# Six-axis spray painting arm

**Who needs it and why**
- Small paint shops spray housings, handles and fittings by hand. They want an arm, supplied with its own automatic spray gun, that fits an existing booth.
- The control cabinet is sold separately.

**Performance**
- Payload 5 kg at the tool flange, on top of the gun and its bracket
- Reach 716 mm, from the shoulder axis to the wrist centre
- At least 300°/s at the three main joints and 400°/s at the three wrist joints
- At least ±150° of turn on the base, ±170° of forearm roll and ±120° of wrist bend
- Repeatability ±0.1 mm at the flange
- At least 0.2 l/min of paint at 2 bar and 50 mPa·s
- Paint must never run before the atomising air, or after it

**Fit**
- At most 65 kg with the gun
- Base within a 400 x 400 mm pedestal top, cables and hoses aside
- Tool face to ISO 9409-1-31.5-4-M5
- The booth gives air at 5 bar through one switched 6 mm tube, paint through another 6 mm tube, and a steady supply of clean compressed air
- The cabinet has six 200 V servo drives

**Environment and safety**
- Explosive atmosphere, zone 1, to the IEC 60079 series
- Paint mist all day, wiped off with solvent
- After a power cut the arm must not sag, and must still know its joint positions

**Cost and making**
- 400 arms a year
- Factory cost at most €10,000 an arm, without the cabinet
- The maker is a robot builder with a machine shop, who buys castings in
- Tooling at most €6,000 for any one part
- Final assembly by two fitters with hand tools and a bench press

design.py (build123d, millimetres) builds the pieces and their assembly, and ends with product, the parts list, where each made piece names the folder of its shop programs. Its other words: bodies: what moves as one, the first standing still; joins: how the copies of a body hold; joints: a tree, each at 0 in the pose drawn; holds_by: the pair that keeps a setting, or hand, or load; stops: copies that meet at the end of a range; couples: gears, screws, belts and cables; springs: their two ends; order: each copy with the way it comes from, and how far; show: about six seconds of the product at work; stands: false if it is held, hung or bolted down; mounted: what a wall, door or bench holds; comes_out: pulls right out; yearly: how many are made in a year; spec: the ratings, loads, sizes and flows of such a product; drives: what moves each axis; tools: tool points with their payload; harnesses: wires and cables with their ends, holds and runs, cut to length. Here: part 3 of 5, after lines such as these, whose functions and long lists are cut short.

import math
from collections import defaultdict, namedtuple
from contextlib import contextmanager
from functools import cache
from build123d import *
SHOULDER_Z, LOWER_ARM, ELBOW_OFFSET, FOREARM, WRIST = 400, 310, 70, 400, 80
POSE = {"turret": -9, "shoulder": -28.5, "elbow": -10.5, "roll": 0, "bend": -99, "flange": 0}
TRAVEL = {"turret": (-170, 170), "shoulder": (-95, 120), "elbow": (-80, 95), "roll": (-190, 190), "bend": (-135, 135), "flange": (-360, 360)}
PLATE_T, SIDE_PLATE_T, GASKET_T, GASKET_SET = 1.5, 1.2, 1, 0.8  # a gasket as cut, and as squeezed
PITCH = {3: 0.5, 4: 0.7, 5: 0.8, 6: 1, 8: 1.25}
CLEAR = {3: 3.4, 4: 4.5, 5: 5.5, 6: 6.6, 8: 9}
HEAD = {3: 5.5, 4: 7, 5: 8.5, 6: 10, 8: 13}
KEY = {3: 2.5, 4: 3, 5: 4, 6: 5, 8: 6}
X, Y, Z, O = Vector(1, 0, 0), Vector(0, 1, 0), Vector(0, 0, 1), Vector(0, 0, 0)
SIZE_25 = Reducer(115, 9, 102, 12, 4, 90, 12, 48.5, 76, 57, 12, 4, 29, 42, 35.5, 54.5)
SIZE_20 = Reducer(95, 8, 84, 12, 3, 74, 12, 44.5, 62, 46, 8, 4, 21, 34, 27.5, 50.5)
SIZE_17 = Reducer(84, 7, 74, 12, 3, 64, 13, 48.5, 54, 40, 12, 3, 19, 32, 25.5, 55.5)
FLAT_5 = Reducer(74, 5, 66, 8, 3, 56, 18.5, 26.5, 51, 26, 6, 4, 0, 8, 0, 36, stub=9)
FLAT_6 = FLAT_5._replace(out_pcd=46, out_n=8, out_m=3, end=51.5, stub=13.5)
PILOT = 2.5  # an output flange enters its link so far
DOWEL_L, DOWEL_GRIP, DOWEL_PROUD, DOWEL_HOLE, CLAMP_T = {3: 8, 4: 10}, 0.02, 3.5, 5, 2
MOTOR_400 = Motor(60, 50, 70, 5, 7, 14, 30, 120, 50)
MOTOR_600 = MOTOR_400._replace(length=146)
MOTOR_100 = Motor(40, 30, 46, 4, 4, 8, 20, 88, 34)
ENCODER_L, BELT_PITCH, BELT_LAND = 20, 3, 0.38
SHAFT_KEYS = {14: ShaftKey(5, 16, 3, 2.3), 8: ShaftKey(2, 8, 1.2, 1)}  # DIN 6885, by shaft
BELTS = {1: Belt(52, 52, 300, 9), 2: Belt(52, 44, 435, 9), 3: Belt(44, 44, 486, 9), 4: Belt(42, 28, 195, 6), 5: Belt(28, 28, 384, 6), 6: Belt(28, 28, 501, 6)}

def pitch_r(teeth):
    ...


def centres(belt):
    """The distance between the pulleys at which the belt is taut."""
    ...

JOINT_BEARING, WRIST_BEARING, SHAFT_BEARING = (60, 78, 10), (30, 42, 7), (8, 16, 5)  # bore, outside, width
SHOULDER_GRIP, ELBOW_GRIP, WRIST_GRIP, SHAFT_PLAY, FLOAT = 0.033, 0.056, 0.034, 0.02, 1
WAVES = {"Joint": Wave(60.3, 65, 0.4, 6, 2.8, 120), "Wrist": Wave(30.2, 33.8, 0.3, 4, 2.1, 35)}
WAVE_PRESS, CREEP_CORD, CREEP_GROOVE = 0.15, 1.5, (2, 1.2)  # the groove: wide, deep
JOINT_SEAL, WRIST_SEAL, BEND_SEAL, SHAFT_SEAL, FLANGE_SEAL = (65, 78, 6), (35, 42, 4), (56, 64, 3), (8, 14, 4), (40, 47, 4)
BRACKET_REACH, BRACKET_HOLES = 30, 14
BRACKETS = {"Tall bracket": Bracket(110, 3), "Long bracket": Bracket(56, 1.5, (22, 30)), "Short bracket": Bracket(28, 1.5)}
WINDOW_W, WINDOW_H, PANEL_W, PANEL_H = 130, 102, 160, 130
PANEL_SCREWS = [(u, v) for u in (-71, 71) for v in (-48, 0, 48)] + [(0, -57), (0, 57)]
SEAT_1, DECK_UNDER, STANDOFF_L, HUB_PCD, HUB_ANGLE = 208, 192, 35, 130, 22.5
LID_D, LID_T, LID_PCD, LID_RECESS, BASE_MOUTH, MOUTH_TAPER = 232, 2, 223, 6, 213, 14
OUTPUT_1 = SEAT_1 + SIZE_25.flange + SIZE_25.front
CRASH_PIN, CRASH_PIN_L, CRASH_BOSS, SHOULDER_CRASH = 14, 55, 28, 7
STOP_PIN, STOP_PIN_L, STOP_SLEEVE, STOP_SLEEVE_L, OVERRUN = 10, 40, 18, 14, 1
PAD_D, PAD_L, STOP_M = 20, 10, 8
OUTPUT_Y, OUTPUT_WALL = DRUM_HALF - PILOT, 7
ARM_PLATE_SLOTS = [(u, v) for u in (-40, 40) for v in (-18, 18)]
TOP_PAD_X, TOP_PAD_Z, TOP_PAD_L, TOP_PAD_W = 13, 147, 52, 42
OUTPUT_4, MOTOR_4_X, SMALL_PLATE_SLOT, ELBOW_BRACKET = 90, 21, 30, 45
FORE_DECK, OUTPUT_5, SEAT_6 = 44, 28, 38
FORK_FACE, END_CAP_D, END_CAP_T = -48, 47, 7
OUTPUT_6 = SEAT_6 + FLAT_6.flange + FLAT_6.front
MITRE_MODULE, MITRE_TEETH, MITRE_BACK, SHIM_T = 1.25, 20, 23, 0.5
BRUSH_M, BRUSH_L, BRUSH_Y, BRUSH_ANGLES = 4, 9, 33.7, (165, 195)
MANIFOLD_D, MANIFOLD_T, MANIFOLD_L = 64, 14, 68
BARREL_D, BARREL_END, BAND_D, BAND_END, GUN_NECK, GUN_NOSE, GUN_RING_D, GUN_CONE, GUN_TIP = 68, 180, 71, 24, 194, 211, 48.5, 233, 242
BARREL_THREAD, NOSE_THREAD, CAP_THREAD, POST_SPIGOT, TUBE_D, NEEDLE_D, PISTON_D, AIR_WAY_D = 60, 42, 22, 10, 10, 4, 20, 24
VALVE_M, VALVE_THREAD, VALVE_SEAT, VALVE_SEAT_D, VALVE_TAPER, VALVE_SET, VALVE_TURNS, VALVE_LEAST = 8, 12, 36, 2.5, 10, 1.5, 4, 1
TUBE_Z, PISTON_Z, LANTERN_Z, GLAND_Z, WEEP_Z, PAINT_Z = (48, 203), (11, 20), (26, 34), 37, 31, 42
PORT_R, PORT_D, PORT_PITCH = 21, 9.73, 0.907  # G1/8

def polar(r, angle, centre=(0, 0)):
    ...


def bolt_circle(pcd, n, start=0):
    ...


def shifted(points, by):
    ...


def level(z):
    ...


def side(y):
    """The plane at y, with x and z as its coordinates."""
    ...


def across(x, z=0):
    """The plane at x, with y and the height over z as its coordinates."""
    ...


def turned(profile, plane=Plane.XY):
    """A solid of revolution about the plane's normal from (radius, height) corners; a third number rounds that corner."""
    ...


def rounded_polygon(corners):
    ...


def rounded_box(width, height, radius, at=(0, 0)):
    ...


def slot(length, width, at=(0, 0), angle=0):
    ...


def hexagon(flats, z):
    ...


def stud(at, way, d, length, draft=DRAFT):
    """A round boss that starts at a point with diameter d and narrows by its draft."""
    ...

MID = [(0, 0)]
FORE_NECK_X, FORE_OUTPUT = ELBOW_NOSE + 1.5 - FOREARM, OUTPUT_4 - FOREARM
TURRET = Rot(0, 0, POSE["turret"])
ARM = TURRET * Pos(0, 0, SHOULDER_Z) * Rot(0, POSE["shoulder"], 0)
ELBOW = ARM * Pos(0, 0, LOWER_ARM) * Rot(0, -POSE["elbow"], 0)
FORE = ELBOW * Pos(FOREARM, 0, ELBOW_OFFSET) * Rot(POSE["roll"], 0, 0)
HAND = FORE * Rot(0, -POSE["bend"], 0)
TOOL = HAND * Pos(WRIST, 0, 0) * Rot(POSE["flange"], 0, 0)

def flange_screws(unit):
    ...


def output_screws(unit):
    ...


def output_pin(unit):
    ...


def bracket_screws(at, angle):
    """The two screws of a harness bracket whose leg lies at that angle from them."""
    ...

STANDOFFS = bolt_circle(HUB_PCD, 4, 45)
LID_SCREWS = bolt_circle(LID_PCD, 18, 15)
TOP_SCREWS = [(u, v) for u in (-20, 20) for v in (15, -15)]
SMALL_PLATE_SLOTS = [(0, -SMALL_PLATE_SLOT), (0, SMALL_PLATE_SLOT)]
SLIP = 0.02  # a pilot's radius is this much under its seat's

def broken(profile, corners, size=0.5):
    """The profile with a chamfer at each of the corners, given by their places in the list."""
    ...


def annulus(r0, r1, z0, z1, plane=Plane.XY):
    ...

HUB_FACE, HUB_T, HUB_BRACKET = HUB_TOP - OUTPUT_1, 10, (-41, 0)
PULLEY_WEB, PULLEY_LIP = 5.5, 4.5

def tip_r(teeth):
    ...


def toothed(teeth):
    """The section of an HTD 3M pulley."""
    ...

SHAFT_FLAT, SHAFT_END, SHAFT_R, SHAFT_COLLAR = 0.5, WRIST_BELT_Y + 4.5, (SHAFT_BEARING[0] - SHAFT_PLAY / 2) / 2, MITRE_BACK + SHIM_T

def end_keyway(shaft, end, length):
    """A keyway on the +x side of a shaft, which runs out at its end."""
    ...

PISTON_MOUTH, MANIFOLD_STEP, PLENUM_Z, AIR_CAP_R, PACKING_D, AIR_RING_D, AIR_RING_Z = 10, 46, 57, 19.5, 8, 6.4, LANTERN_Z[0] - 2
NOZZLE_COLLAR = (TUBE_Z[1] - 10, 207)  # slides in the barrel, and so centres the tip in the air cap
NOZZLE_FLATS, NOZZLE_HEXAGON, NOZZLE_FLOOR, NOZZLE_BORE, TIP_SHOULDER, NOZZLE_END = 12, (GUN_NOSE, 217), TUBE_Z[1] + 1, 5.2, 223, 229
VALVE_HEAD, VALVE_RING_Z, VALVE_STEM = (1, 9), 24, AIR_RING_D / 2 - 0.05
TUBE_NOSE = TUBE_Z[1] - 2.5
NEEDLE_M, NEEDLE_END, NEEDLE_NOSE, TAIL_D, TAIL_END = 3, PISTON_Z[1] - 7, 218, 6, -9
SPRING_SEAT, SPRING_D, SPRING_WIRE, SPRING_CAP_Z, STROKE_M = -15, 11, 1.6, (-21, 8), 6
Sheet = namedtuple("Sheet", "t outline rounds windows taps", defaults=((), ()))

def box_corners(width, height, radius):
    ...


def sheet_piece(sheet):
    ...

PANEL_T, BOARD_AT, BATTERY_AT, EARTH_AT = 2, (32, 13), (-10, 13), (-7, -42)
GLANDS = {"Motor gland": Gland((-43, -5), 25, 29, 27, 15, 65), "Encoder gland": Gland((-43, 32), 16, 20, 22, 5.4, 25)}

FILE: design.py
PURGE_INLETS, EXHAUST_AT, SWITCH_AT, INTERLOCK_AT = [(46, -30), (20, -30)], (-36, -20), (-14, 25), (40, 25)
BOARD_W, BOARD_H, BOARD_T, BOARD_LIFT = 60, 64, 1.6, 8
BOARD_SCREWS = [(u, v) for u in (-25.5, 25.5) for v in (-27.5, 27.5)]
BATTERY_SCREWS = [(0, -26), (0, 26)]
SIDE_PLATE = Sheet(SIDE_PLATE_T, box_corners(PANEL_W, PANEL_H, 10), [(CLEAR[4], PANEL_SCREWS)])
SIDE_GASKET = SIDE_PLATE._replace(t=GASKET_T, windows=[(WINDOW_W, WINDOW_H, 10, MID)])
BOARD_POSTS = shifted(BOARD_SCREWS, BOARD_AT) + shifted(BATTERY_SCREWS, BATTERY_AT)
CONNECTOR_PANEL = Sheet(PANEL_T, SIDE_PLATE.outline, [(CLEAR[4], PANEL_SCREWS + [EARTH_AT]), (4.2, BOARD_POSTS), *[(gland.thread + 0.3, [gland.at]) for gland in GLANDS.values()]])
PURGE_PANEL = Sheet(PANEL_T, SIDE_PLATE.outline, [(CLEAR[4], PANEL_SCREWS), (12.3, PURGE_INLETS + [SWITCH_AT]), (16.3, [INTERLOCK_AT]), (20.3, [EXHAUST_AT])])
BOTTOM_LID = Sheet(LID_T, LID_D, [(CLEAR[4], LID_SCREWS)])
LID_GASKET = Sheet(GASKET_T, LID_D + 1.5, [(CLEAR[4], LID_SCREWS), (BASE_MOUTH, MID)])
TOP_PLATE = Sheet(PLATE_T, box_corners(TOP_PAD_L, TOP_PAD_W, 5), [(CLEAR[4], TOP_SCREWS)])
# Steel under the heads of the output screws of shoulder and elbow spreads their load over the casting, and shuts the dowel in
CLAMP_RING = Sheet(CLAMP_T, SIZE_25.out_pcd + 10, [(CLEAR[4], output_screws(SIZE_25)), (SIZE_25.out_pcd - 10, MID)])
CLAMP_DISC = Sheet(CLAMP_T, SIZE_20.out_pcd + 10, [(CLEAR[4], output_screws(SIZE_20) + bracket_screws((0, 0), -ELBOW_BRACKET))])


def motor_plate(motor, outline, slots, windows=(), taps=()):
    """A plate as thick as the motor's screws, which slides along x to tighten the belt"""
    return Sheet(motor.m, outline, [(motor.pilot + 0.3, MID)], [(9.5, 5.6, 2.6, slots), *windows], [(motor.m, bolt_circle(motor.pcd, 4, 45)), *taps])


AXIS_1 = (-centres(BELTS[1]), 0)
BASE_PLATE_SLOTS, BASE_BRACKET = shifted(STANDOFFS, AXIS_1), shifted([HUB_BRACKET], AXIS_1)[0]
BASE_MOTOR_PLATE = motor_plate(MOTOR_400, [(-127, -53, 6), (-16, -53, 6), (31, -31, 8), (31, 31, 8), (-16, 53, 6), (-127, 53, 6), (-127, 40, 3), (-119, 34, 3), (-119, -34, 3), (-127, -40, 3)],
                               BASE_PLATE_SLOTS, [(68, 88, 10, [AXIS_1])], [(4, bracket_screws(BASE_BRACKET, 0))])
ARM_MOTOR_PLATE = motor_plate(MOTOR_400, box_corners(98, 61, 6), ARM_PLATE_SLOTS, [(13, 18, 4, [(-37.5, 0), (37.5, 0)])])
SMALL_MOTOR_PLATE = motor_plate(MOTOR_100, [(-21, -21, 3), (-9, -36, 4), (9, -36, 4), (21, -21, 3), (21, 21, 3), (9, 36, 4), (-9, 36, 4), (-21, 21, 3)], SMALL_PLATE_SLOTS)
BRACKET_W, BRACKET_FOOT, TIE_SLOT, TIE_SLOTS = 10, (10, 24), (3, 5.5, 0.8), (4, 14)  # slots: from the leg's end


def harness_bracket(height, t, screws):
    """An angle that the harness is tied to: a foot on z = 0 and a leg at +x"""
    reach = BRACKET_REACH
    with BuildPart() as bracket:
        extrude(side(0) * rounded_polygon([(0, 0), (reach, 0, 2 * t), (reach, height), (reach - t, height), (reach - t, t, t), (0, t)]), amount=BRACKET_W / 2, both=True)
        extrude(rounded_box(*BRACKET_FOOT, 3), amount=t)
        with Locations(bracket_screws((0, 0), 0)):
            Hole(CLEAR[4] / 2)
        with BuildSketch(*[Plane((reach, 0, height - drop), Z, X) for drop in TIE_SLOTS]):
            RectangleRounded(*TIE_SLOT)
        extrude(amount=-t, mode=Mode.SUBTRACT)
        for drop in screws:
            with Locations(across(reach, height - drop)):
                Hole(CLEAR[3] / 2)
    return bracket.part


def make_side_plate():
    return sheet_piece(SIDE_PLATE)


def make_side_gasket():
    return sheet_piece(SIDE_GASKET)


def make_connector_panel():
    return sheet_piece(CONNECTOR_PANEL)


def make_purge_panel():
    return sheet_piece(PURGE_PANEL)


def make_clamp_ring():
    return sheet_piece(CLAMP_RING)


def make_clamp_disc():
    return sheet_piece(CLAMP_DISC)


def make_bottom_lid():
    return sheet_piece(BOTTOM_LID)


def make_lid_gasket():
    return sheet_piece(LID_GASKET)


def make_top_plate():
    return sheet_piece(TOP_PLATE)


def make_base_motor_plate():
    return sheet_piece(BASE_MOTOR_PLATE)


def make_arm_motor_plate():
    return sheet_piece(ARM_MOTOR_PLATE)


def make_small_motor_plate():
    return sheet_piece(SMALL_MOTOR_PLATE)


def make_tall_bracket():
    return harness_bracket(*BRACKETS["Tall bracket"])


def make_long_bracket():
    return harness_bracket(*BRACKETS["Long bracket"])


def make_short_bracket():
    return harness_bracket(*BRACKETS["Short bracket"])


def make_battery_board():
    return sheet_piece(Sheet(BOARD_T, box_corners(BOARD_W, BOARD_H, 2), [(3.2, BOARD_SCREWS)]))


# ================================================================ bought pieces
def keyed(profile, flats, top, depth):
    """A turned fastener with a hexagon socket."""
    with BuildPart() as screw:
        add(turned(profile))
        extrude(hexagon(flats, top), amount=-depth, mode=Mode.SUBTRACT)
    return screw.part


def make_cap_screw(m, length):
    return keyed(broken([(0, -length), (m / 2, -length), (m / 2, 0), (HEAD[m] / 2, 0), (HEAD[m] / 2, m), (0, m)], (1, 4), m / 10), KEY[m], m, 0.55 * m)


def make_button_screw(m, length):
    return keyed(broken([(0, -length), (m / 2, -length), (m / 2, 0), (0.95 * m, 0), (0.95 * m, 0.08 * m), (0.8 * m, 0.3 * m), (0.42 * m, 0.55 * m), (0, 0.55 * m)], (1,), m / 10), KEY[m] - 0.5, 0.55 * m, 0.33 * m)


def make_set_screw(m, length):
    return keyed(broken([(0, -length), (m / 2, -length), (m / 2, 0), (0, 0)], (1,), m / 8), m / 2, 0, 0.4 * length)


def make_washer():
    return annulus(2.65, 5, 0, 1)


def make_spacer_ring():
    return annulus(4.05, 5.25, 0, 1.5)


def make_nut():
    with BuildPart() as nut:
        extrude(hexagon(7, 0), amount=3.2)
        Hole(2)
    return nut.part


def make_standoff():
    with BuildPart() as post:
        extrude(hexagon(8, 0), amount=STANDOFF_L)
        add(stud(O, -Z, 5, 7, 0))
        with Locations((0, 0, STANDOFF_L)):
            Hole(2.5, 10)
    return post.part


def make_board_standoff():
    return annulus(1.5, 2.1, 0, BOARD_LIFT)


def make_dowel(d, length):
    return turned(broken([(0, 0), (d / 2, 0), (d / 2, length), (0, length)], (1, 2), d / 10))


def make_parallel_key(shaft):
    with BuildPart() as key:
        extrude(slot(SHAFT_KEYS[shaft].length, SHAFT_KEYS[shaft].width), amount=SHAFT_KEYS[shaft].width)
    return key.part


def make_shim_ring():
    return annulus(4.05, 7, 0, SHIM_T)


def make_earthing_brush():
    """The brush's face is at the origin, pushed 1 into its holder."""
    with BuildPart() as brush:
        add(turned(broken([(0, 0), (1.25, 0), (1.25, 0.5), (BRUSH_M / 2, 0.5), (BRUSH_M / 2, 0.5 + BRUSH_L), (0, 0.5 + BRUSH_L)], (3,), 0.4)))
        with Locations((0, 0, 0.5 + BRUSH_L)):
            Box(0.6, BRUSH_M, 2, mode=Mode.SUBTRACT)
    return brush.part


def make_eye_bolt():
    with BuildPart() as eye:
        add(turned([(0, -11), (3, -11), (3, 0), (8.5, 0), (7, 5.5), (0, 5.5)]))
        with Locations((0, 0, 17)):
            Torus(12.5, 2.5, rotation=(90, 0, 0))
    return eye.part


def make_stop_pad():
    return turned([(STOP_M / 2 + 0.1, 0), (PAD_D / 2, 0), (PAD_D / 2, PAD_L, 1.5), (STOP_M / 2 + 0.1, PAD_L)])


def make_stop_sleeve():
    return turned([(STOP_PIN / 2, 0), (STOP_SLEEVE / 2, 0), (STOP_SLEEVE / 2, STOP_SLEEVE_L, 1), (STOP_PIN / 2, STOP_SLEEVE_L)])


def make_end_cap():
    r = END_CAP_D / 2
    return turned(broken([(r - 1.5, -END_CAP_T), (r, -END_CAP_T), (r, 0), (0, 0), (0, -1.5), (r - 1.5, -1.5)], (1,), 0.8))


def make_needle_packing():
    a, b, top = NEEDLE_D / 2, PACKING_D / 2, GLAND_Z - LANTERN_Z[1]
    return turned([(a, 0), (b, 0), (b, top), (b - 0.5, top), (b - 0.6, 1), (a + 0.6, 1), (a + 0.5, top), (a, top)])


def make_nozzle_washer():
    return annulus(3, 4.45, 0, NOZZLE_FLOOR - TUBE_Z[1])

def make_deck_plug():
    return turned([(0, -1.5), (6.8, -1.5), (6.8, 0), (5.7, 0), (5.7, 8), (6.1, 8), (5, 10.5), (4.2, 10.5), (4.2, 0), (0, 0)])


def make_outer_ring(bore, outside, width):
    ring, lip = (bore + 2 * outside) / 6, (2 * bore + outside) / 6 + 0.03
    with BuildPart() as outer:
        add(turned(broken([(ring, 0), (outside / 2, 0), (outside / 2, width), (ring, width), (ring, width - 0.4), (lip, width - 0.4), (lip, 0.4), (ring, 0.4)], (1, 2), 0.25)))
        with Locations((0, 0, width / 2)):
            Torus((bore + outside) / 4, (outside - bore) / 7)
    return outer.part


def make_inner_ring(bore, outside, width):
    with BuildPart() as inner:
        add(annulus(bore / 2, (2 * bore + outside) / 6, 0, width))
        with Locations((0, 0, width / 2)):
            Torus((bore + outside) / 4, (outside - bore) / 7 + 0.03, mode=Mode.SUBTRACT)
    return inner.part


def make_lip_seal(bore, outside, width):
    a, b = bore / 2, outside / 2
    return turned([(b, 0), (b, width), (a + 1, width), (a, 1.5), (a, 0.5), (a + 1.2, 0.5), (a + 1.8, width - 1.2), (b - 1, width - 1.2), (b - 1, 0)])


def make_wave_spring(wave):
    swing = (FLOAT - wave.t) / 2 + WAVE_PRESS
    angles = [360 * k / (8 * wave.waves) for k in range(8 * wave.waves)]
    rims = [Edge.make_spline([(*polar(d / 2, a), swing * (1 + math.cos(math.radians(wave.waves * a))) - WAVE_PRESS) for a in angles], periodic=True) for d in (wave.bore, wave.outside)]
    with BuildPart() as spring:
        extrude(Face.make_surface_from_curves(*rims), amount=wave.t, dir=Z)
    return spring.part


def make_o_ring(bore, cord):
    with BuildPart() as ring:
        Torus((bore + cord) / 2, cord / 2)
    return ring.part


FITTING_H, HOSE_D, PURGE_TUBE_D, CLIP_T, CLIP_EYE = 19, 6, 4, 1, (-10, 4.2)


def make_hose_clip():
    with BuildPart() as clip:
        extrude(rounded_box(17, 9.4, 2, (-4, 0)), amount=CLIP_T)
        add(stud((CLIP_EYE[0], -4.5, CLIP_EYE[1]), Y, HOSE_D + 2 * CLIP_T, 9, 0))
        add(stud((CLIP_EYE[0], -5, CLIP_EYE[1]), Y, HOSE_D, 10, 0), mode=Mode.SUBTRACT)
        Hole(CLEAR[4] / 2)
    return clip.part


def make_air_fitting():
    with BuildPart() as fitting:
        add(turned([(0, -6), (PORT_D / 2, -6), (PORT_D / 2, 0), (5.9, 0), (5.9, 16.5), (4.5, 16.5), (4.5, 17.5), (5.5, 17.5), (5.5, FITTING_H), (0, FITTING_H)]))
        extrude(hexagon(13, 0), amount=5)
        with Locations((0, 0, FITTING_H)):
            CounterBoreHole(2.25, 3.05, 17)
    return fitting.part


def make_paint_fitting():
    return keyed([(1.5, -6), (PORT_D / 2, -6), (PORT_D / 2, 0), (6.5, 0), (6.5, 8, 1), (4.5, 8), (4.5, 9), (5.5, 9), (5.5, 10.5), (3.05, 10.5), (3.05, -2), (1.5, -2)], 4, -2, 4)


# ---------------------------------------------------------------- strain wave units: the output face is z = 0
def unit_core(unit):
    """Radius of the input shaft and of the flexspline cup, and the depth of the output bearing."""
    return (unit.bore / 2 + 3 if unit.bore else unit.in_d / 2 + 1), 0.35 * unit.body, 0.36 * unit.length


def make_reducer_housing(unit):
    (shaft, cup, bearing), r, back = unit_core(unit), unit.body / 2 - SLIP, -unit.length
    with BuildPart() as housing:
        add(turned(broken([(shaft + 0.05, back), (r, back), (r, -unit.front - unit.flange), (unit.od / 2, -unit.front - unit.flange), (unit.od / 2, -unit.front), (r, -unit.front), (r, -PILOT - 1), (unit.out_d / 2 + 0.03, -PILOT - 1),
                           (unit.out_d / 2 + 0.03, -bearing - 0.05), (cup + 3, -bearing - 0.05), (cup + 3, back + 13), (cup + 0.1, back + 13), (cup + 0.1, back + 3), (shaft + 0.05, back + 3)], (1, 6))))
        with Locations(flange_screws(unit)):
            Hole(CLEAR[unit.m] / 2)
    return housing.part


def make_reducer_output(unit):
    (shaft, cup, bearing), r, rim = unit_core(unit), unit.out_d / 2 - SLIP, 4 - unit.length
    eye = shaft + 0.05 if unit.bore else 0
    with BuildPart() as output:
        add(turned(broken([(eye, 0), (r, 0), (r, -bearing), (cup, -bearing), (cup, rim), (cup - 0.6, rim), (cup - 0.6, -bearing), (eye, -bearing)], (1,))))
        with Locations(output_screws(unit)):
            Hole(unit.out_m / 2, 2 * unit.out_m)
        with Locations(output_pin(unit)):
            Hole(unit.out_m / 2, DOWEL_HOLE)
    return output.part


def make_reducer_input(unit):
    (shaft, cup, bearing), back, bore = unit_core(unit), -unit.length, unit.bore / 2
    end, top = unit.in_d / 2 - (SLIP if bore else 0), -1 if bore else -bearing - 1
    with BuildPart() as cam:
        add(annulus(bore, shaft, unit.stub - unit.end, top))
        add(annulus(bore, cup - 0.65, back + 4, back + 12))
        add(annulus(bore, end, -unit.end, back - 0.4))
        if bore:
            with Locations([(u, v, -unit.end) for u, v in bolt_circle(unit.in_pcd, 6)]):
                Cylinder(1.5, 10.4, mode=Mode.SUBTRACT)
        elif unit == FLAT_5:
            add(end_keyway(unit.in_d, -unit.end, unit.stub - 0.5).solids(), mode=Mode.SUBTRACT)
        else:
            with Locations((end, 0, -unit.end)):
                Box(2 * SHAFT_FLAT, unit.in_d, 2 * unit.stub - 1, mode=Mode.SUBTRACT)
    return cam.part


# ---------------------------------------------------------------- servo motors: the mounting face is z = 0
POWER_SOCKET, SIGNAL_SOCKET = 14.5, 5  # from the motor's rear end, on its +x side


def make_motor_housing(motor):
    rear = ENCODER_L - motor.length
    with BuildPart() as housing:
        extrude(rounded_box(motor.square, motor.square, 4), amount=rear)
        with BuildSketch(level(-motor.flange)):  # reliefs for the screws
            with PolarLocations(motor.pcd / 2 + 5, 4, 45):
                RectangleRounded(HEAD[motor.m] + 11, HEAD[motor.m] + 12, 5)
        extrude(amount=rear, mode=Mode.SUBTRACT)
        with BuildSketch(level(rear + 24)):  # joint of stator and brake
            Rectangle(motor.square + 2, motor.square + 2)
            Rectangle(motor.square - 1, motor.square - 1, mode=Mode.SUBTRACT)
        extrude(amount=1, mode=Mode.SUBTRACT)
        add(stud(O, Z, motor.pilot, 2.5, 0))
        with PolarLocations(motor.pcd / 2, 4, 45):
            Hole(CLEAR[motor.m] / 2)
        add(turned(rotor_profile(motor, 0.5, 0.03)), mode=Mode.SUBTRACT)
    return housing.part


def rotor_profile(motor, gap=0, play=0):
    """Shaft, magnet drum and brake disc; with gap and play, the room that they turn in."""
    rear, shaft, drum, disc = ENCODER_L - motor.length, motor.shaft / 2 + play, motor.square / 4 + gap, 0.36 * motor.square + gap
    return [(0, rear + 0.5 - gap), (shaft, rear + 0.5 - gap), (shaft, rear + 10 - play), (disc, rear + 10 - play), (disc, rear + 13 + play), (shaft, rear + 13 + play), (shaft, rear + 28 - gap), (drum, rear + 28 - gap), (drum, gap - 12), (shaft, gap - 12),
            (shaft, motor.shaft_l - 0.5), (shaft - 0.5, motor.shaft_l), (0, motor.shaft_l)]


def make_motor_rotor(motor):
    with BuildPart() as rotor:
        add(turned(rotor_profile(motor)))
        add(end_keyway(motor.shaft, motor.shaft_l, motor.shaft_l - 5).solids(), mode=Mode.SUBTRACT)
    return rotor.part


def make_motor_encoder(motor):
    with BuildPart() as cap:
        extrude(level(-motor.length) * rounded_box(motor.cap, motor.cap, 0.36 * motor.cap), amount=ENCODER_L)
        chamfer(cap.edges().group_by(Axis.Z)[0], 1.5)
        extrude(across(motor.cap / 2, POWER_SOCKET - motor.length) * rounded_box(10.4, 7.4, 0.3), amount=-6.5, mode=Mode.SUBTRACT)  # Micro-Fit 2x3
        extrude(across(motor.cap / 2, SIGNAL_SOCKET - motor.length) * rounded_box(14.4, 5, 0.3), amount=-5, mode=Mode.SUBTRACT)  # JST PH 6
    return cap.part


# ---------------------------------------------------------------- belts, stock pulleys and mitre gears
def pulley_screw(bore):
    """Thread and height of a stock pulley's two set screws, one on the key and one across it; the belt's middle is z = 0."""
    return (4, -10) if bore > 8 else (3, 0)


def make_stock_pulley(teeth, bore, flanged=True):
    half, key = 6.3 if bore > 8 else 4.5, SHAFT_KEYS[bore]
    m, z = pulley_screw(bore)
    with BuildPart() as pulley:
        extrude(toothed(teeth), amount=half, both=True)
        if flanged:
            add([stud(Z * s * half, -Z * s, 2 * tip_r(teeth) + 4, 0.8, 0) for s in (-1, 1)])
        if z:
            add(stud(O, -Z, 28, 3.5 - z, 0))
        Hole(bore / 2 + 0.01)
        with Locations((bore / 2, 0)):
            Box(2 * key.in_hub, key.width, 40, mode=Mode.SUBTRACT)
        add([stud((0, 0, z), way, m, 20, 0) for way in (X, Y)], mode=Mode.SUBTRACT)
    return pulley.part


def belt_run(belt):
    """Pitch radii, the slant of the straight runs, and their length."""
    r1, r2 = pitch_r(belt.driven), pitch_r(belt.driver)
    slant = math.asin((r1 - r2) / centres(belt))
    return r1, r2, slant, centres(belt) * math.cos(slant)


def belt_point(belt, s, h):
    """The point s along the belt, clockwise from the top of the driven pulley, and h outside the pitch line."""
    r1, r2, slant, run = belt_run(belt)
    angle = math.pi / 2 - slant
    for x, r, wrap in ((centres(belt), r2, math.pi - 2 * slant), (0, r1, math.inf)):
        s -= run
        if s < r * wrap:
            angle, short = angle - max(s, 0) / r, min(s, 0)
            return x + (r + h) * math.cos(angle) + short * math.sin(angle), (r + h) * math.sin(angle) - short * math.cos(angle)
        s, angle = s - r * wrap, angle - wrap


def make_belt(belt):
    r1, r2, slant, run = belt_run(belt)
    wrap = r2 * (math.pi - 2 * slant)
    a, b, c, d, e, f = [belt_point(belt, s, 0.8) for s in (0, run, run + wrap / 2, run + wrap, 2 * run + wrap, (2 * run + wrap + belt.length) / 2)]
    tooth = [(-0.86, 0), (-0.8, 0.7), (-0.33, 1.17), (0.33, 1.17), (0.8, 0.7), (0.86, 0)]
    inside = [belt_point(belt, (k + 0.5) * BELT_PITCH + u, -BELT_LAND - depth) for k in range(belt.length // BELT_PITCH) for u, depth in tooth]
    with BuildPart() as loop:
        with BuildLine(level(-belt.width / 2)) as back:
            Line(a, b)
            ThreePointArc(b, c, d)
            Line(d, e)
            ThreePointArc(e, f, a)
        extrude(Face(back.wire(), [Wire.make_polygon([(u, v, -belt.width / 2) for u, v in inside])]), amount=belt.width, dir=Z)
    return loop.part


def make_mitre_gear():
    """Straight mitre gear with its cone's apex at the origin and spherical involute teeth."""
    r = MITRE_MODULE * MITRE_TEETH / 2
    cone, pitch = r * math.sqrt(2), math.pi / 4
    base = math.asin(math.sin(pitch) * math.cos(math.radians(20)))
    tip, root = pitch + math.atan(MITRE_MODULE / cone), pitch - math.atan(1.3 * MITRE_MODULE / cone)

    def unwound(g):
        g = max(g, base)
        return math.acos(math.cos(g) / math.cos(base)) / math.sin(base) - math.acos(min(1, math.tan(base) / math.tan(g)))

    flank = [(g, math.degrees(math.pi / 2 / MITRE_TEETH - 0.04 / r + unwound(pitch) - unwound(g))) for g in (root, base, pitch, (pitch + tip) / 2, tip)]
    rays = [(math.tan(g), 360 * k / MITRE_TEETH + s * half) for k in range(MITRE_TEETH) for s in (-1, 1) for g, half in flank[::-s]]
    with BuildPart() as gear:
        add(Solid.make_loft([Wire.make_polygon([(*polar(z * spread, angle), z) for spread, angle in rays]) for z in (7, 15)], ruled=True))
        add(turned([(0, 10), (8, 10), (10.5, 7.5), (r + 2, r - 2), (r - 1.5, r + 1.5), (0, r + 1.5)]), mode=Mode.INTERSECT)
        add(stud((0, 0, r + 1), Z, 18, MITRE_BACK - r - 1, 0))
        Hole(4.01)
        add(stud((0, 0, MITRE_BACK - 4), X, 4, 12, 0), mode=Mode.SUBTRACT)
    return gear.part


# ---------------------------------------------------------------- cable glands, purge fittings and battery
PANEL_NUTS = {12: (1, 14, 2), 16: (1.5, 19, 3), 20: (1.5, 24, 3), 25: (1.5, 30, 3.5)}  # by thread: pitch, flats, thickness
STUB_L, UNION_L, EXHAUST_H, SWITCH_H = 11, 23, 36, 24


def make_panel_nut(d):
    _, flats, t = PANEL_NUTS[d]
    with BuildPart() as nut:
        extrude(hexagon(flats, 0), amount=t)
        Hole(d / 2)
    return nut.part


def make_cable_gland(gland):
    """Its hexagon seats on z = 0, and its thread points to -z."""
    bore, r, dome = gland.cable / 2, gland.thread / 2, 0.48 * gland.flats
    with BuildPart() as body:
        add(turned([(bore + 1, -STUB_L), (r, -STUB_L), (r, 7), (dome, 7), (dome, gland.height, 4), (bore, gland.height), (bore, 6), (bore + 1, 6)]))
        extrude(hexagon(gland.flats, 0), amount=6)
        extrude(hexagon(gland.flats, 7), amount=9)
    return body.part


def make_purge_union():
    with BuildPart() as union:
        add(turned([(0, -UNION_L), (4.5, -UNION_L), (4.5, 3 - UNION_L), (6, 3 - UNION_L), (6, 6), (4.5, 6), (4.5, 9), (0, 9)]))
        extrude(hexagon(14, 0), amount=5)
        for mouth in (level(9), Plane((0, 0, -UNION_L), X, -Z)):
            with Locations(mouth):
                CounterBoreHole(1.5, PURGE_TUBE_D / 2 + 0.05, 14)
    return union.part


def make_exhaust_valve():
    """The body lies inside the base, where air enters its mouth; it blows off through the threaded stub."""
    return turned([(8, -STUB_L), (10, -STUB_L), (10, 0), (20, 0), (20, EXHAUST_H, 2), (8, EXHAUST_H), (8, EXHAUST_H / 2 + 1), (0, EXHAUST_H / 2 + 1), (0, EXHAUST_H / 2), (8, EXHAUST_H / 2)])


def make_pressure_switch():
    """The diaphragm has the base's air on one side, and the booth's through the threaded stub on the other."""
    return turned([(2, -STUB_L), (6, -STUB_L), (6, 0), (21, 0), (21, SWITCH_H, 2), (2, SWITCH_H), (2, SWITCH_H / 2 + 1), (0, SWITCH_H / 2 + 1), (0, SWITCH_H / 2), (2, SWITCH_H / 2)])


# The swivel hangs under the forearm's bracket by its foot at z = 0; its rotor points to -x and its outlet down.
SWIVEL_D, SWIVEL_FOOT, SWIVEL_DROP, SWIVEL_BARREL, SWIVEL_INLET, SWIVEL_OUTLET = 10, 6, 7.5, 18, 29, 22
SWIVEL_SCREWS = [(0, FORE_DECK + bracket.t - bracket.height + drop) for bracket in BRACKETS.values() for drop in bracket.screws]
SWIVEL_AXIS, SWIVEL_BRANCH = Plane((0, 0, -SWIVEL_DROP), Y, -X), Plane((0, 0, -SWIVEL_OUTLET), X, -Z)


def make_swivel_body():
    r = SWIVEL_D / 2
    with BuildPart() as body:
        extrude(across(0) * rounded_polygon([(-r, r - SWIVEL_DROP), (7, r - SWIVEL_DROP), (7, 0), (24, 0), (24, -SWIVEL_FOOT), (12, -SWIVEL_FOOT), (r, -r - SWIVEL_DROP), (-r, -r - SWIVEL_DROP)]), amount=r, both=True)
        add([annulus(3, r - 0.2, r, SWIVEL_BARREL, SWIVEL_AXIS), annulus(0, r - 0.2, SWIVEL_DROP - SWIVEL_OUTLET, 0, SWIVEL_BRANCH)])
        add(annulus(0, 1.25, 0, r, SWIVEL_AXIS), mode=Mode.SUBTRACT)
        with Locations(SWIVEL_BRANCH):
            CounterBoreHole(1.5, PURGE_TUBE_D / 2 + 0.05, 12, SWIVEL_OUTLET - SWIVEL_DROP + 2)
        with Locations(SWIVEL_SCREWS):
            Hole(1.5)
    return body.part


def make_swivel_rotor():
    mouth = PURGE_TUBE_D / 2 + 0.05
    return turned([(1.25, SWIVEL_D / 2), (2.97, SWIVEL_D / 2), (2.97, SWIVEL_BARREL + 0.3), (4.5, SWIVEL_BARREL + 0.3), (4.5, SWIVEL_INLET), (mouth, SWIVEL_INLET), (mouth, SWIVEL_INLET - 12), (1.25, SWIVEL_INLET - 12)], SWIVEL_AXIS)


def make_battery():
    with BuildPart() as pack:
        extrude(rounded_box(12, 60, 3), amount=BOARD_T)
        extrude(rounded_box(19, 42, 3), amount=20)
        fillet(pack.edges().group_by(Axis.Z)[-1], 2)
        with Locations(BATTERY_SCREWS):
            Hole(CLEAR[3] / 2)
    return pack.part


# ---------------------------------------------------------------- push-in fitting M5 at the end of a purge tube
OUTLET_TUBE = 4  # tube outside diameter
OUTLET_D = 5  # thread diameter, major
OUTLET_PITCH = 0.8  # thread pitch
OUTLET_LT = 4  # thread length
OUTLET_HEX = 10  # width across flats
OUTLET_HEX_H = 4  # height of the hexagon
OUTLET_BODY = 9.8  # body diameter
OUTLET_H = 14.5  # height of the body over the seat
OUTLET_COLLAR = 2.2  # height of the release collar over the body
OUTLET_INSERT = 15  # depth that the tube goes in, from the collar's top
OUTLET_ORIFICE = 2.5  # narrowest bore


def make_outlet_body():
    up, down = (Align.CENTER, Align.CENTER, Align.MIN), (Align.CENTER, Align.CENTER, Align.MAX)
    with BuildPart() as body:
        Cylinder(OUTLET_BODY / 2, OUTLET_H, align=up)
        chamfer(body.faces().sort_by(Axis.Z)[-1].edges(), 0.6)
        with BuildSketch():
            RegularPolygon(OUTLET_HEX / 2, 6, major_radius=False)
        extrude(amount=OUTLET_HEX_H)
        Cylinder(OUTLET_D / 2, OUTLET_LT, align=down)
        chamfer(body.faces().sort_by(Axis.Z)[0].edges(), OUTLET_PITCH * 0.6)
        Cylinder(OUTLET_ORIFICE / 2, 2 * OUTLET_H + 2 * OUTLET_LT, mode=Mode.SUBTRACT)
        with Locations((0, 0, OUTLET_H)):
            Cylinder(OUTLET_TUBE / 2 + 0.1, OUTLET_INSERT - OUTLET_COLLAR, align=down, mode=Mode.SUBTRACT)  # the tube stops here
            Cylinder(OUTLET_TUBE / 2 + 1, 6, align=down, mode=Mode.SUBTRACT)  # room for the collar's sleeve
    return body.part


def make_outlet_collar():
    up = (Align.CENTER, Align.CENTER, Align.MIN)
    with BuildPart() as collar:
        with Locations((0, 0, OUTLET_H - 4.5)):
            Cylinder(OUTLET_TUBE / 2 + 0.95, 4.5 + OUTLET_COLLAR, align=up)
        with Locations((0, 0, OUTLET_H + 1.1)):
            Cylinder(OUTLET_TUBE / 2 + 2, OUTLET_COLLAR - 1.1, align=up)
        chamfer(collar.faces().sort_by(Axis.Z)[-1].edges(), 0.3)
        with Locations((0, 0, OUTLET_H)):
            Cylinder(OUTLET_TUBE / 2 + 0.1, 20, mode=Mode.SUBTRACT)
    return collar.part


# ---------------------------------------------------------------- M12 socket of the purge interlock
INTERLOCK_SPOTS = [(1.945, 1.945), (-1.945, 1.945), (-1.945, -1.945), (1.945, -1.945)]  # contacts' places, x and y
INTERLOCK_PIND = 1  # pin diameter of the plug
INTERLOCK_KEYS = [90]
INTERLOCK_RIBS = []
INTERLOCK_KEYW = 0.9
INTERLOCK_MATE = 12  # inner thread, which takes the screw of a cable plug with pins, pitch 1 mm
INTERLOCK_CORE = 8.4  # insert diameter
INTERLOCK_DEEP = 9  # depth of the room for the plug
INTERLOCK_THREAD = 16  # thread in the panel
INTERLOCK_FACE = 4  # front end above the seat
INTERLOCK_TAIL = 15  # housing behind the seat
INTERLOCK_CUP = 4  # length of the solder ends
INTERLOCK_L = 23  # length overall
INTERLOCK_FLANGE = 20  # flange diameter
INTERLOCK_FZ = 0  # where the flange begins
INTERLOCK_FT = 4  # flange thickness
INTERLOCK_NUT = 19  # nut across flats
INTERLOCK_NZ = -5  # where the nut begins
INTERLOCK_NUTT = 3  # nut thickness


def make_interlock_shell():
    with BuildPart() as shell:
        with Locations((0, 0, -INTERLOCK_TAIL)):
            Cylinder(INTERLOCK_THREAD / 2, INTERLOCK_TAIL + INTERLOCK_FACE, align=(Align.CENTER, Align.CENTER, Align.MIN))
        with Locations((0, 0, INTERLOCK_FZ)):
            Cylinder(INTERLOCK_FLANGE / 2, INTERLOCK_FT, align=(Align.CENTER, Align.CENTER, Align.MIN))
        chamfer(shell.faces().sort_by(Axis.Z)[-1].edges(), 0.4)
        Cylinder(INTERLOCK_MATE / 2, 3 * INTERLOCK_L, mode=Mode.SUBTRACT)
    return shell.part


def make_interlock_insert():
    with BuildPart() as insert:
        with Locations((0, 0, -INTERLOCK_TAIL)):
            Cylinder(INTERLOCK_MATE / 2 - 0.03, INTERLOCK_TAIL + INTERLOCK_FACE - INTERLOCK_DEEP, align=(Align.CENTER, Align.CENTER, Align.MIN))
            Cylinder(INTERLOCK_CORE / 2, INTERLOCK_TAIL + INTERLOCK_FACE - 0.5, align=(Align.CENTER, Align.CENTER, Align.MIN))
        for turn in INTERLOCK_KEYS:  # keyways of the coding
            with Locations(Location((0, 0, INTERLOCK_FACE), (0, 0, turn)) * Location((INTERLOCK_CORE / 2, 0, 0))):
                Box(0.7, INTERLOCK_KEYW, 2 * INTERLOCK_DEEP, mode=Mode.SUBTRACT)
        for turn in INTERLOCK_RIBS:  # coding B has a rib instead, so that no A plug enters
            with Locations(Location((0, 0, INTERLOCK_FACE - 0.5 - INTERLOCK_DEEP / 2), (0, 0, turn)) * Location((INTERLOCK_CORE / 2, 0, 0))):
                Box(1.2, INTERLOCK_KEYW, INTERLOCK_DEEP)
        with Locations(*INTERLOCK_SPOTS):
            Cylinder(INTERLOCK_PIND / 2 + 0.23, 3 * INTERLOCK_L, mode=Mode.SUBTRACT)
    return insert.part


def make_interlock_contacts():
    with BuildPart() as contacts:
        with BuildSketch(Plane.XY.offset(-INTERLOCK_TAIL - INTERLOCK_CUP)):
            with Locations(*INTERLOCK_SPOTS):
                Circle(INTERLOCK_PIND / 2 + 0.2)
        extrude(amount=INTERLOCK_L - 0.8)
        for z, depth in ((INTERLOCK_FACE - 0.8, -INTERLOCK_DEEP), (-INTERLOCK_TAIL - INTERLOCK_CUP, INTERLOCK_CUP - 0.8)):  # for the plug's pins, and for the solder
            with BuildSketch(Plane.XY.offset(z)):
                with Locations(*INTERLOCK_SPOTS):
                    Circle(INTERLOCK_PIND / 2 + 0.02)
            extrude(amount=depth, mode=Mode.SUBTRACT)
    return contacts.part


def make_interlock_nut():
    with BuildPart() as nut:
        with BuildSketch(Plane.XY.offset(INTERLOCK_NZ)):
            RegularPolygon(INTERLOCK_NUT / 2, 6, major_radius=False)
            Circle(INTERLOCK_THREAD / 2 + 0.04, mode=Mode.SUBTRACT)
        extrude(amount=INTERLOCK_NUTT)
    return nut.part


# ================================================================ list of pieces
BLUE, BLACK = "#0a5cb5 gloss paint", "#17181a gloss paint"
MADE = {
    ("ductile iron", BLUE): ["Base", "Turret"],
    ("aluminium A356", BLUE): ["Turret cover", "Lower arm", "Near arm cover", "Far arm cover", "Elbow housing", "Elbow cover", "Forearm", "Forearm cover", "Wrist body"],
    ("aluminium 6061-T6", BLUE): ["Nose cap"],
    ("aluminium 6061-T6", "aluminium"): ["Turret hub", "Pulley 52", "Pulley 44", "Pulley 42", "Gun adapter", "Gun arm", "Gun block", "Gun manifold", "Air tube"],
    ("aluminium 6061-T6", BLACK): ["Gun barrel", "Air cap", "Cap ring", "Spring cap"],
    ("aluminium 7075-T6", "aluminium"): ["Journal", "Wrist journal"],
    ("alloy steel 42CrMo4", "blackened steel"): ["Bevel shaft"],
    ("alloy steel 42CrMo4", "yellow zinc steel"): ["Tool flange"],
    ("stainless steel 303", "stainless steel"): ["Nozzle", "Needle", "Needle gland"],
    ("alloy steel 42CrMo4", "zinc steel"): ["Gun post"],
    ("stainless steel 304", "stainless steel"): ["Side plate", "Top plate", "Paint tube", "Needle spring"],
    ("acetal (POM)", "white plastic"): ["Turret sleeve", "Forearm sleeve"],
    ("stainless steel 420", "blackened steel"): ["Nozzle tip"],
    ("stainless steel 420", "stainless steel"): ["Needle point"],
    ("brass C360", "brass"): ["Piston", "Lantern", "Air valve"],
    ("mild steel S235", "zinc steel"): ["Base motor plate", "Arm motor plate", "Small motor plate"],
    ("steel DC01", "zinc steel"): [*BRACKETS, "Clamp ring", "Clamp disc"],
    ("aluminium 5052-H32", "aluminium"): ["Bottom lid", "Connector panel", "Purge panel"],
    ("rubber NBR", "black rubber"): ["Side gasket", "Lid gasket"],
    ("FR4", "green"): ["Battery board"],
}
PIECES = {name: {"folder": name.lower().replace(" ", "_"), "material": material, "finish": finish} for (material, finish), names in MADE.items() for name in names}


def buy(name, sold_as, material, finish, grams, threads=(), **more):
    PIECES[name] = {"bought": sold_as, "material": material, "finish": finish, "grams": grams, **({"threads": list(threads)} if threads else {}), **more}


def thread(d, start, end, male=False, pitch=None):
    return {"male": male, "d": d, "pitch": pitch or PITCH[d], "from": list(start), "to": list(end)}


# The gun's own threads: diameter, pitch, from, to, male.
GUN_THREADS = {
    "Gun manifold": [(BARREL_THREAD, 1.5, 28, MANIFOLD_T + 2.6, True), (TUBE_D, 1, PLENUM_Z, TUBE_Z[0] - 1, False), (CAP_THREAD, 1.5, 0, 7, False)],
    "Gun barrel": [(NOSE_THREAD, 1.5, GUN_NOSE, 203, True), (BARREL_THREAD, 1.5, MANIFOLD_T + 3, 29, False)],
    "Cap ring": [(NOSE_THREAD, 1.5, 203, GUN_NOSE, False)],
    "Spring cap": [(CAP_THREAD, 1.5, SPRING_CAP_Z[1], 2.5, True), (STROKE_M, 1, SPRING_CAP_Z[0], SPRING_SEAT, False)],
    "Paint tube": [(TUBE_D, 1, TUBE_NOSE, TUBE_NOSE - 10, True), (TUBE_D, 1, TUBE_Z[0], PLENUM_Z + 2, True)],
    "Nozzle": [(TUBE_D, 1, NOZZLE_COLLAR[0], NOZZLE_FLOOR - 2, False)],
    "Needle": [(NEEDLE_M, 0.5, NEEDLE_END, PISTON_Z[1] - 2, True)],
    "Air valve": [(VALVE_M, 1, *VALVE_HEAD[::-1], True)],
    "Piston": [(NEEDLE_M, 0.5, PISTON_Z[1] - 1.5, NEEDLE_END - 1, False)],
}
for name, threads in GUN_THREADS.items():
    PIECES[name]["threads"] = [thread(d, (0, 0, start), (0, 0, end), male, pitch) for d, pitch, start, end, male in threads]

# Axis: reducer, ratio, its name and grams; motor and its watts; rated and peak torque and speed at the joint.
# Rated is the motor's rated torque through belt and sealed reducer at 70%, or less; neither torque is over the reducer's own limit.
# At full speed the size 25 units turn at 5013 and 4667 rpm, of 5600 allowed, and no motor over 6000.
Drive = namedtuple("Drive", "joint unit ratio sold_as grams motor watts rated peak speed")
DRIVES = {
    1: Drive("turret", SIZE_25, 80, "light hollow unit 25, 80 to 1, 113 N m average, 178 peak", 1600, MOTOR_400, 400, 70, 175, 376),
    2: Drive("shoulder", SIZE_25, 80, "light hollow unit 25, 80 to 1, 113 N m average, 178 peak", 1600, MOTOR_600, 600, 113, 178, 350),
    3: Drive("elbow", SIZE_20, 80, "light hollow unit 20, 80 to 1, 61 N m average, 96 peak", 1100, MOTOR_400, 400, 61, 96, 400),
    4: Drive("roll", SIZE_17, 50, "light hollow unit 17, 50 to 1, 34 N m average, 44 peak", 790, MOTOR_100, 100, 16, 44, 450),
    5: Drive("bend", FLAT_5, 80, "flat unit 17, 80 to 1, 19 N m average, 29 peak", 460, MOTOR_100, 100, 15, 29, 450),
    6: Drive("flange", FLAT_6, 50, "flat unit 17, 50 to 1, 18 N m average, 23 peak", 460, MOTOR_100, 100, 11, 23, 720),
}
for n, drive in DRIVES.items():
    unit, sold_as = drive.unit, f"strain wave reducer, {drive.sold_as}, with crossed roller bearing"
    buy(f"Reducer {n} housing", sold_as, "alloy steel", "grey steel", round(0.65 * drive.grams))
    buy(f"Reducer {n} output", sold_as, "bearing steel", "blackened steel", round(0.25 * drive.grams), [thread(unit.out_m, (*p, 0), (*p, -2 * unit.out_m)) for p in output_screws(unit)])
    buy(f"Reducer {n} input", sold_as, "alloy steel", "bright steel", round(0.1 * drive.grams), [thread(3, (*p, -unit.end), (*p, 5.2 - unit.end)) for p in bolt_circle(unit.in_pcd, 6) if unit.bore])
for watts, torque, grams in ((600, 1.91, 2000), (400, 1.27, 1550), (100, 0.32, 600)):
    sold_as = f"AC servo motor 200 V {watts} W, {torque} N m, 6000 rpm at most, with 24 V holding brake and absolute encoder with Ex ib backup input"
    buy(f"Motor {watts} W", sold_as, "aluminium", "black paint", round(0.75 * grams))
    buy(f"Rotor {watts} W", sold_as, "steel", "bright steel", round(0.19 * grams))
    buy(f"Encoder {watts} W", sold_as, "PBT", "dark red plastic", round(0.06 * grams))
for kind, teeth, bore, grams in (("Stock", 52, 14, 65), ("Stock", 44, 14, 48), ("Stock", 28, 8, 12), ("Plain", 28, 8, 10)):
    m, z = pulley_screw(bore)
    buy(f"{kind} pulley {teeth}", f"timing pulley HTD 3M, {teeth} teeth, {'flanged' if kind == 'Stock' else 'without flanges'}, bore {bore} with keyway", "aluminium", "aluminium", grams,
        [thread(m, way * bore / 2 + Z * z, way * (bore / 2 + 7) + Z * z) for way in (X, Y)])
for shaft, key in SHAFT_KEYS.items():
    buy(f"Key {key.width}x{key.length}", f"parallel key DIN6885 A {key.width} x {key.width} x {key.length}, steel C45", "steel C45", "bright steel", round(key.width**2 * key.length / 137, 1))
for d, length in (*DOWEL_L.items(), (4, 16), (STOP_PIN, STOP_PIN_L)):
    buy(f"Dowel {d}x{length}", f"hardened dowel pin {d} m6 x {length}, steel, ISO 8734", "hardened steel, 60 HRC", "ground steel", round(d * d * length / 162, 1))
for n, belt in BELTS.items():
    buy(f"Belt {n}", f"timing belt HTD 3M, antistatic, {belt.width} wide, endless, {belt.length} long", "rubber", "black rubber", round(belt.length * belt.width / 450), flexible=True)
for name, size, grams in (("Joint", JOINT_BEARING, 104), ("Wrist", WRIST_BEARING, 26), ("Shaft", SHAFT_BEARING, 4)):
    for ring, share in (("outer", 0.72), ("inner", 0.28)):
        buy(f"{name} bearing {ring} ring", "thin section ball bearing {} x {} x {}, sealed, C4".format(*size), "bearing steel", "ground steel", round(share * grams, 1))
for name, size, grams in (("Joint", JOINT_SEAL, 12), ("Wrist", WRIST_SEAL, 3), ("Bend", BEND_SEAL, 4), ("Shaft", SHAFT_SEAL, 1), ("Flange", FLANGE_SEAL, 3)):
    buy(f"{name} seal", "rotary shaft seal {} x {} x {}".format(*size), "rubber FKM", "black rubber", grams)
for name, wave in WAVES.items():
    buy(f"{name} wave spring", f"wave spring washer {wave.outside} x {wave.bore} x {wave.t}, {wave.free} high when free, {wave.newtons} N at {FLOAT}", "spring steel", "blackened steel", round((wave.outside**2 - wave.bore**2) * wave.t / 162, 1), flexible=True)
buy("Mitre gear", "mitre bevel gear, module 1.25, 20 teeth, hardened, bore 8", "hardened steel", "blackened steel", 22, [thread(4, (4, 0, MITRE_BACK - 4), (9, 0, MITRE_BACK - 4))])
buy("Standoff", "male-female hexagon standoff M5 x 35, steel", "steel", "zinc steel", 14, [thread(5, (0, 0, 0), (0, 0, -7), True), thread(5, (0, 0, STANDOFF_L), (0, 0, STANDOFF_L - 10))])
buy("Spacer ring", "bearing spacer ring 8 x 10.5 x 1.5", "steel", "bright steel", 0.5)
buy("Eye bolt", "eye bolt M6, stainless", "stainless steel", "stainless steel", 22, [thread(6, (0, 0, 0), (0, 0, -11), True)])
buy("Crash pin", f"parallel pin {CRASH_PIN} m6 x {CRASH_PIN_L}, unhardened stainless steel A2, DIN 7", "stainless steel 304", "stainless steel", 66)
buy("Stop pad", "urethane stop ring 20 x 10 on a steel bush, for M8", "polyurethane", BLUE, 6)
buy("Stop sleeve", "urethane spring tube 18 x 14 for a 10 mm pin, 90 Shore A", "polyurethane", BLUE, 3)
buy("Shim ring", "shim ring 8 x 14 x 0.5, steel, DIN 988", "steel", "bright steel", 0.4)  # its thickness is picked for 0.1 of backlash
buy("End cap", "end cap seal 47 x 7, rubber over steel", "rubber FKM", BLUE, 12)
buy("Earthing brush", "sprung earthing contact, silver graphite 2.5 across in a slotted brass holder M4 x 9, 1 N", "brass", "brass", 0.7, [thread(BRUSH_M, (0, 0, 0.5 + BRUSH_L), (0, 0, 0.5), True)])
buy("Needle packing", "spring-energised PTFE rod seal 4 x 8 x 3", "PTFE", "white plastic", 0.2)
buy("Nozzle washer", "PTFE sealing washer 6 x 9 x 1", "PTFE", "white plastic", 0.1)
buy("Deck plug", "snap-in rubber blanking plug for an 11 mm hole, 8 mm grip", "rubber NBR", "black rubber", 1)
buy("Air fitting", "push-in pneumatic fitting G1/8, 6 mm tube, straight, 10 bar", "brass", "brass", 14, [thread(PORT_D, (0, 0, 0), (0, 0, -6), True, PORT_PITCH)])
M5_FITTING, M12_SOCKET = "push-in pneumatic fitting M5, 4 mm tube, straight, 10 bar", "circular connector M12 A, 4 pins, panel, front mount, 250 V, 4 A"
buy("Purge outlet", M5_FITTING, "brass", "nickel", 7.6, [thread(OUTLET_D, (0, 0, 0), (0, 0, -OUTLET_LT), True)])
buy("Purge outlet collar", M5_FITTING, "pom", "black plastic", 0.14)
buy("Interlock socket", M12_SOCKET, "brass, nickel plated", "nickel", 18,
    [thread(INTERLOCK_THREAD, (0, 0, -INTERLOCK_TAIL), (0, 0, 0), True, 1.5), thread(INTERLOCK_MATE, (0, 0, INTERLOCK_FACE - INTERLOCK_DEEP), (0, 0, INTERLOCK_FACE), pitch=1)])
buy("Interlock insert", M12_SOCKET, "pa66", "black plastic", 2)
buy("Interlock contacts", M12_SOCKET, "brass, gold plated", "gold", 0.77)
buy("Interlock nut", M12_SOCKET, "brass, nickel plated", "nickel", 2.8, [thread(INTERLOCK_THREAD, (0, 0, INTERLOCK_NZ), (0, 0, INTERLOCK_NZ + INTERLOCK_NUTT), pitch=1.5)])
buy("Hose clip", "P-clip 6 mm, for M4", "PA6", "blue plastic", 1)
buy("Paint fitting", "compact push-in fitting G1/8 for liquids, 6 mm tube, hexagon socket, 10 bar", "PP", "dark blue plastic", 2, [thread(PORT_D, (0, 0, 0), (0, 0, -6), True, PORT_PITCH)])
SWIVEL = "rotary push-in elbow union with ball bearing, 4 mm tube, two M3 fixing threads, 10 bar"
buy("Purge swivel", SWIVEL, "aluminium", "aluminium", 12, [thread(3, (*p, 0), (*p, -SWIVEL_FOOT)) for p in SWIVEL_SCREWS])
buy("Purge swivel rotor", SWIVEL, "brass", "nickel", 5)
for d, (pitch, flats, t) in PANEL_NUTS.items():
    buy(f"Panel nut M{d}", f"thin panel nut M{d}x{pitch}, hexagon {flats}, {t} thick, brass", "brass", "nickel", round(flats**2 * t / 380, 1), [thread(d, (0, 0, 0), (0, 0, t), pitch=pitch)])
# What a nut holds in a panel, each on its own sealing ring: thread, its length, name, material, finish and grams.
BULKHEADS = {
    **{name: (gland.thread, STUB_L, f"cable gland M{gland.thread}x1.5, Ex eb, IP68, with screen contact, for {gland.cable} mm cable", "brass, nickel plated", "nickel", gland.grams) for name, gland in GLANDS.items()},
    "Purge union": (12, UNION_L - 3, "push-in bulkhead union M12x1, 4 mm tube, 10 bar", "brass, nickel plated", "nickel", 18),
    "Exhaust valve": (20, STUB_L, "Ex p relief valve M20 with spark arrestor, opens at 5 mbar, with flow switch 100 l/min, 30 V", "aluminium", "aluminium", 90),
    "Pressure switch": (12, STUB_L, "differential pressure switch, closes over 1 mbar, gold contacts for Ex i circuits, 30 V", "PA6", "black plastic", 45),
}
for name, (d, length, *sold) in BULKHEADS.items():
    buy(name, *sold, [thread(d, (0, 0, 0), (0, 0, -length), True, PANEL_NUTS[d][0])])
buy("Battery", "lithium battery pack 3.6 V 1.6 Ah, primary, Ex ib IIB T4, potted with its fuse and 27 ohm limiting resistor, with lead", "ABS", "black plastic", 22)
PIECES.update({name: {"bought": sold_as} for name, sold_as in {"Washer": "ISO7089 M5", "Nut": "ISO4032 M4", "Dowel": "ISO2338 5x12", "Board standoff": "STANDOFF M3x8",
                                                                "Barrel O-ring": "ORING 57x2", "Tube O-ring": "ORING 20x2", "Piston O-ring": "ORING 16x2"}.items()})
PIECES.update({f"{name} O-ring": {"bought": f"ORING {size[0] - 2 * CREEP_CORD:g}x{CREEP_CORD}"} for name, size in (("Joint", JOINT_BEARING), ("Wrist", WRIST_BEARING))})
PIECES.update({f"{name} O-ring": {"bought": "ORING 4x1.5", "material": "rubber FKM"} for name in ("Needle", "Valve")})

# ================================================================ where each copy goes, in the order of assembly
PLACES, BODIES, JOINS, JOINTS, COUPLES, MOTORS = defaultdict(list), defaultdict(list), [], [], [], {}
ORDER = []
BENCHES = [ORDER]


def way_of(place, local=Z):
    return (place * Pos(local)).position - place.position


def step(names, way=None, travel=0, **how):
    BENCHES[-1].append({"put": names, **({"from": list(way), "travel": travel} if way else {}), **how})


def lay(piece, body, *places):
    """Notes copies of a piece on a body, and gives their names."""
    names = [f"{piece}-{len(PLACES[piece]) + k + 1}" for k in range(len(places))]
    PLACES[piece] += places
    BODIES[body] += names
    return names


def put(piece, body, place, way=None, travel=0, **how):
    """One copy in a step of its own; it comes from "way", which is given in the piece's own frame."""
    names = lay(piece, body, place)
    step(names, way and way_of(place, way), travel, **how)
    return names[0]


@contextmanager
def bench(name, way=None, travel=0, **how):
    """What is put inside this block is built aside, and then fitted as one."""
    BENCHES.append([])
    yield
    steps = BENCHES.pop()
    BENCHES[-1].append({"group": name, "steps": steps})
    step(["@" + name], way, travel, **how)


def seats(frame, row, lift=0):
    """Places on the mouths of a row of holes, lifted by what the screws clamp."""
    return [frame * Plane(p + row.out * lift, z_dir=row.out).location for p in row.at]


def spots(frame, points, z=0, up=True):
    return [frame * Pos(u, v, z) * Rot(0 if up else 180, 0, 0) for u, v in points]


# Cap screws are class 12.9. Every screw goes in with thread locker, which also seals the holes that are tapped through; it is no piece
SCREW_KINDS = {"Screw": ("ISO4762", "blackened steel"), "Cover screw": ("ISO4762", "#0a2f6b paint"), "Button screw": ("ISO7380", "stainless steel"), "Set screw": ("ISO4026", "blackened steel")}


def screw(m, length, body, places, kind="Screw", travel=None, **how):
    piece = f"{kind} M{m}x{length}"
    PIECES[piece] = {"bought": f"{SCREW_KINDS[kind][0]} M{m}x{length}", "finish": SCREW_KINDS[kind][1]}
    names = lay(piece, body, *places)
    step(names, None if how else way_of(places[0]), travel or length + 150, **how)
    return names


def hinge(name, on, moves, place, axis=Z, **more):
    JOINTS.append({"name": name, "type": "hinge", "on": on, "moves": moves, "at": list(place.position), "axis": list(way_of(place, axis)), **more})


LINKS = ["base", "turret", "lower arm", "elbow housing", "forearm", "wrist", "tool"]

for k, (place, axis) in enumerate(((Pos(0, 0, OUTPUT_1), Z), (ARM, Y), (ELBOW, -Y), (FORE * Pos(FORE_OUTPUT, 0, 0), X), (HAND, -Y), (TOOL, X))):
    name = DRIVES[k + 1].joint
    hinge(name, LINKS[k], LINKS[k + 1], place, axis, range=[end - POSE[name] for end in TRAVEL[name]])
Output = namedtuple("Output", "body face")  # what a reducer's output turns with, and its face, with +z into that link
OUTPUTS = {
    1: Output("turret", TURRET * Pos(0, 0, OUTPUT_1)),
    2: Output("turret", TURRET * Plane((0, -OUTPUT_Y, SHOULDER_Z), X, Y).location),
    3: Output("elbow housing", ELBOW * Plane((0, -OUTPUT_Y, 0), X, Y).location),
    4: Output("forearm", FORE * across(FORE_OUTPUT).location),
    5: Output("wrist", HAND * side(OUTPUT_5).location),
    6: Output("tool", HAND * across(OUTPUT_6).location),
}


def phases(n):
    """The angles at which the grooves of the driven and the driving pulley take the belt's teeth."""
    r1, r2, slant, run = belt_run(BELTS[n])
    return [90 - math.degrees(slant + lead / r) for lead, r in ((BELT_PITCH / 2, r1), (BELT_PITCH / 2 - run, r2))]


def fit_reducer(n, place, held, way, turn):
    """The three parts of a unit go in together; place has +z out of the output face."""
    drive, spin = DRIVES[n], f"input {n}"
    names = lay(f"Reducer {n} housing", held, place) + lay(f"Reducer {n} output", *OUTPUTS[n]) + lay(f"Reducer {n} input", spin, place * Rot(0, 0, turn))
    step(names, way_of(place, way), 100)
    hinge(spin, held, spin, place)
    COUPLES.append({"follows": spin, "drive": drive.joint, "ratio": drive.ratio * (1 if n in (2, 3) else -1), "between": [names[2], names[1]], "unit": True})


def fit_dowel(n, link):
    """The dowel takes what the output screws' friction doesn't. It is pressed into the bare link, so that no bearing feels the press."""
    unit = DRIVES[n].unit
    pin = put(f"Dowel {unit.out_m}x{DOWEL_L[unit.out_m]}", OUTPUTS[n].body, *spots(OUTPUTS[n].face, output_pin(unit), -DOWEL_PROUD), -Z, 40)
    JOINS.append([pin, link, "press"])


def fit_reducer_pulley(n):
    unit = DRIVES[n].unit
    place = PLACES[f"Reducer {n} input"][0] * Pos(0, 0, -unit.end)
    pulley = put(f"Pulley {BELTS[n].driven}", f"input {n}", place, -Z, 190)
    screw(3, 10, f"input {n}", spots(place, bolt_circle(unit.in_pcd, 6), -PULLEY_WEB, False), travel=190)
    return pulley


def fit_stock_pulley(piece, bore, body, place):
    key, (m, z) = SHAFT_KEYS[bore], pulley_screw(bore)
    floor = bore / 2 - key.in_shaft
    put(f"Key {key.width}x{key.length}", body, place * Plane((floor, 0, z / 2), Z, X).location, Z, 20)
    pulley = put(piece, body, place, Z, 40)
    for angle, tip in ((0, floor + key.width), (90, bore / 2)):
        screw(m, 5, body, [place * Rot(0, 0, angle) * across(tip + 5, z).location], "Set screw", 40)
    return pulley


def fit_bracket(piece, body, place, travel=120, screws=6):
    bracket = put(piece, body, place, Z, travel)
    screw(4, screws, body, spots(place, bracket_screws((0, 0), 0), BRACKETS[piece].t), "Button screw", travel)
    return bracket


def fit_motor(n, body, face, plate, slots, belt_z, sockets, driven, driven_body, travel):
    """face: the motor's mounting face, +z along its shaft and +x away from the driven pulley. sockets: the way its plugs point."""
    drive, belt, spin = DRIVES[n], BELTS[n], f"rotor {n}"
    motor, shaft, track = drive.motor, face * Rot(0, 0, phases(n)[1]), face * Pos(-centres(belt), 0, belt_z)
    if n in (2, 3):  # these two slide along the arm, at a slant to their belts
        face = Plane(face.position, way_of(ARM), way_of(face)).location
    case, sunk = face * Rot(0, 0, sockets), n in (2, 3, 5, 6)  # sunk: it goes in tail first
    with bench(f"motor {n}", way_of(face, Z if sunk else -Z), travel):
        names = lay(f"Motor {drive.watts} W", body, case) + lay(f"Rotor {drive.watts} W", spin, shaft) + lay(f"Encoder {drive.watts} W", body, case)
        step(names)
        put(plate, body, face, Z, 40)
        screw(motor.m, motor.flange + motor.m, body, spots(face, bolt_circle(motor.pcd, 4, 45), -motor.flange, False))
        pulley = fit_stock_pulley(f"Stock pulley {belt.driver}", motor.shaft, spin, shaft * Pos(0, 0, belt_z))
    washers = spots(face, slots, motor.m) if sunk else spots(face, slots, 0, False)
    step(lay("Washer", body, *washers), way_of(washers[0]), travel)
    screw(5, 12, body, [place * Pos(0, 0, 1) for place in washers], travel=travel)
    loop = put(f"Belt {n}", body, track, in_place="threaded")  # hooked over the motor's pulley and slid onto the driven one, which has no flanges, while the plate is slid in
    hinge(spin, body, spin, face)
    COUPLES.append({"follows": spin, "drive": driven_body, "between": [pulley, driven], "belt": loop})
    MOTORS[n] = (names, case)


def fit_bearing(name, outer_body, inner_body, place, seat, way=Z, joins=("press", "glue")):
    rings = lay(f"{name} bearing outer ring", outer_body, place) + lay(f"{name} bearing inner ring", inner_body, place)
    step(rings, way_of(place, way), 90)
    JOINS.extend([rings[0], seat, join] for join in joins)
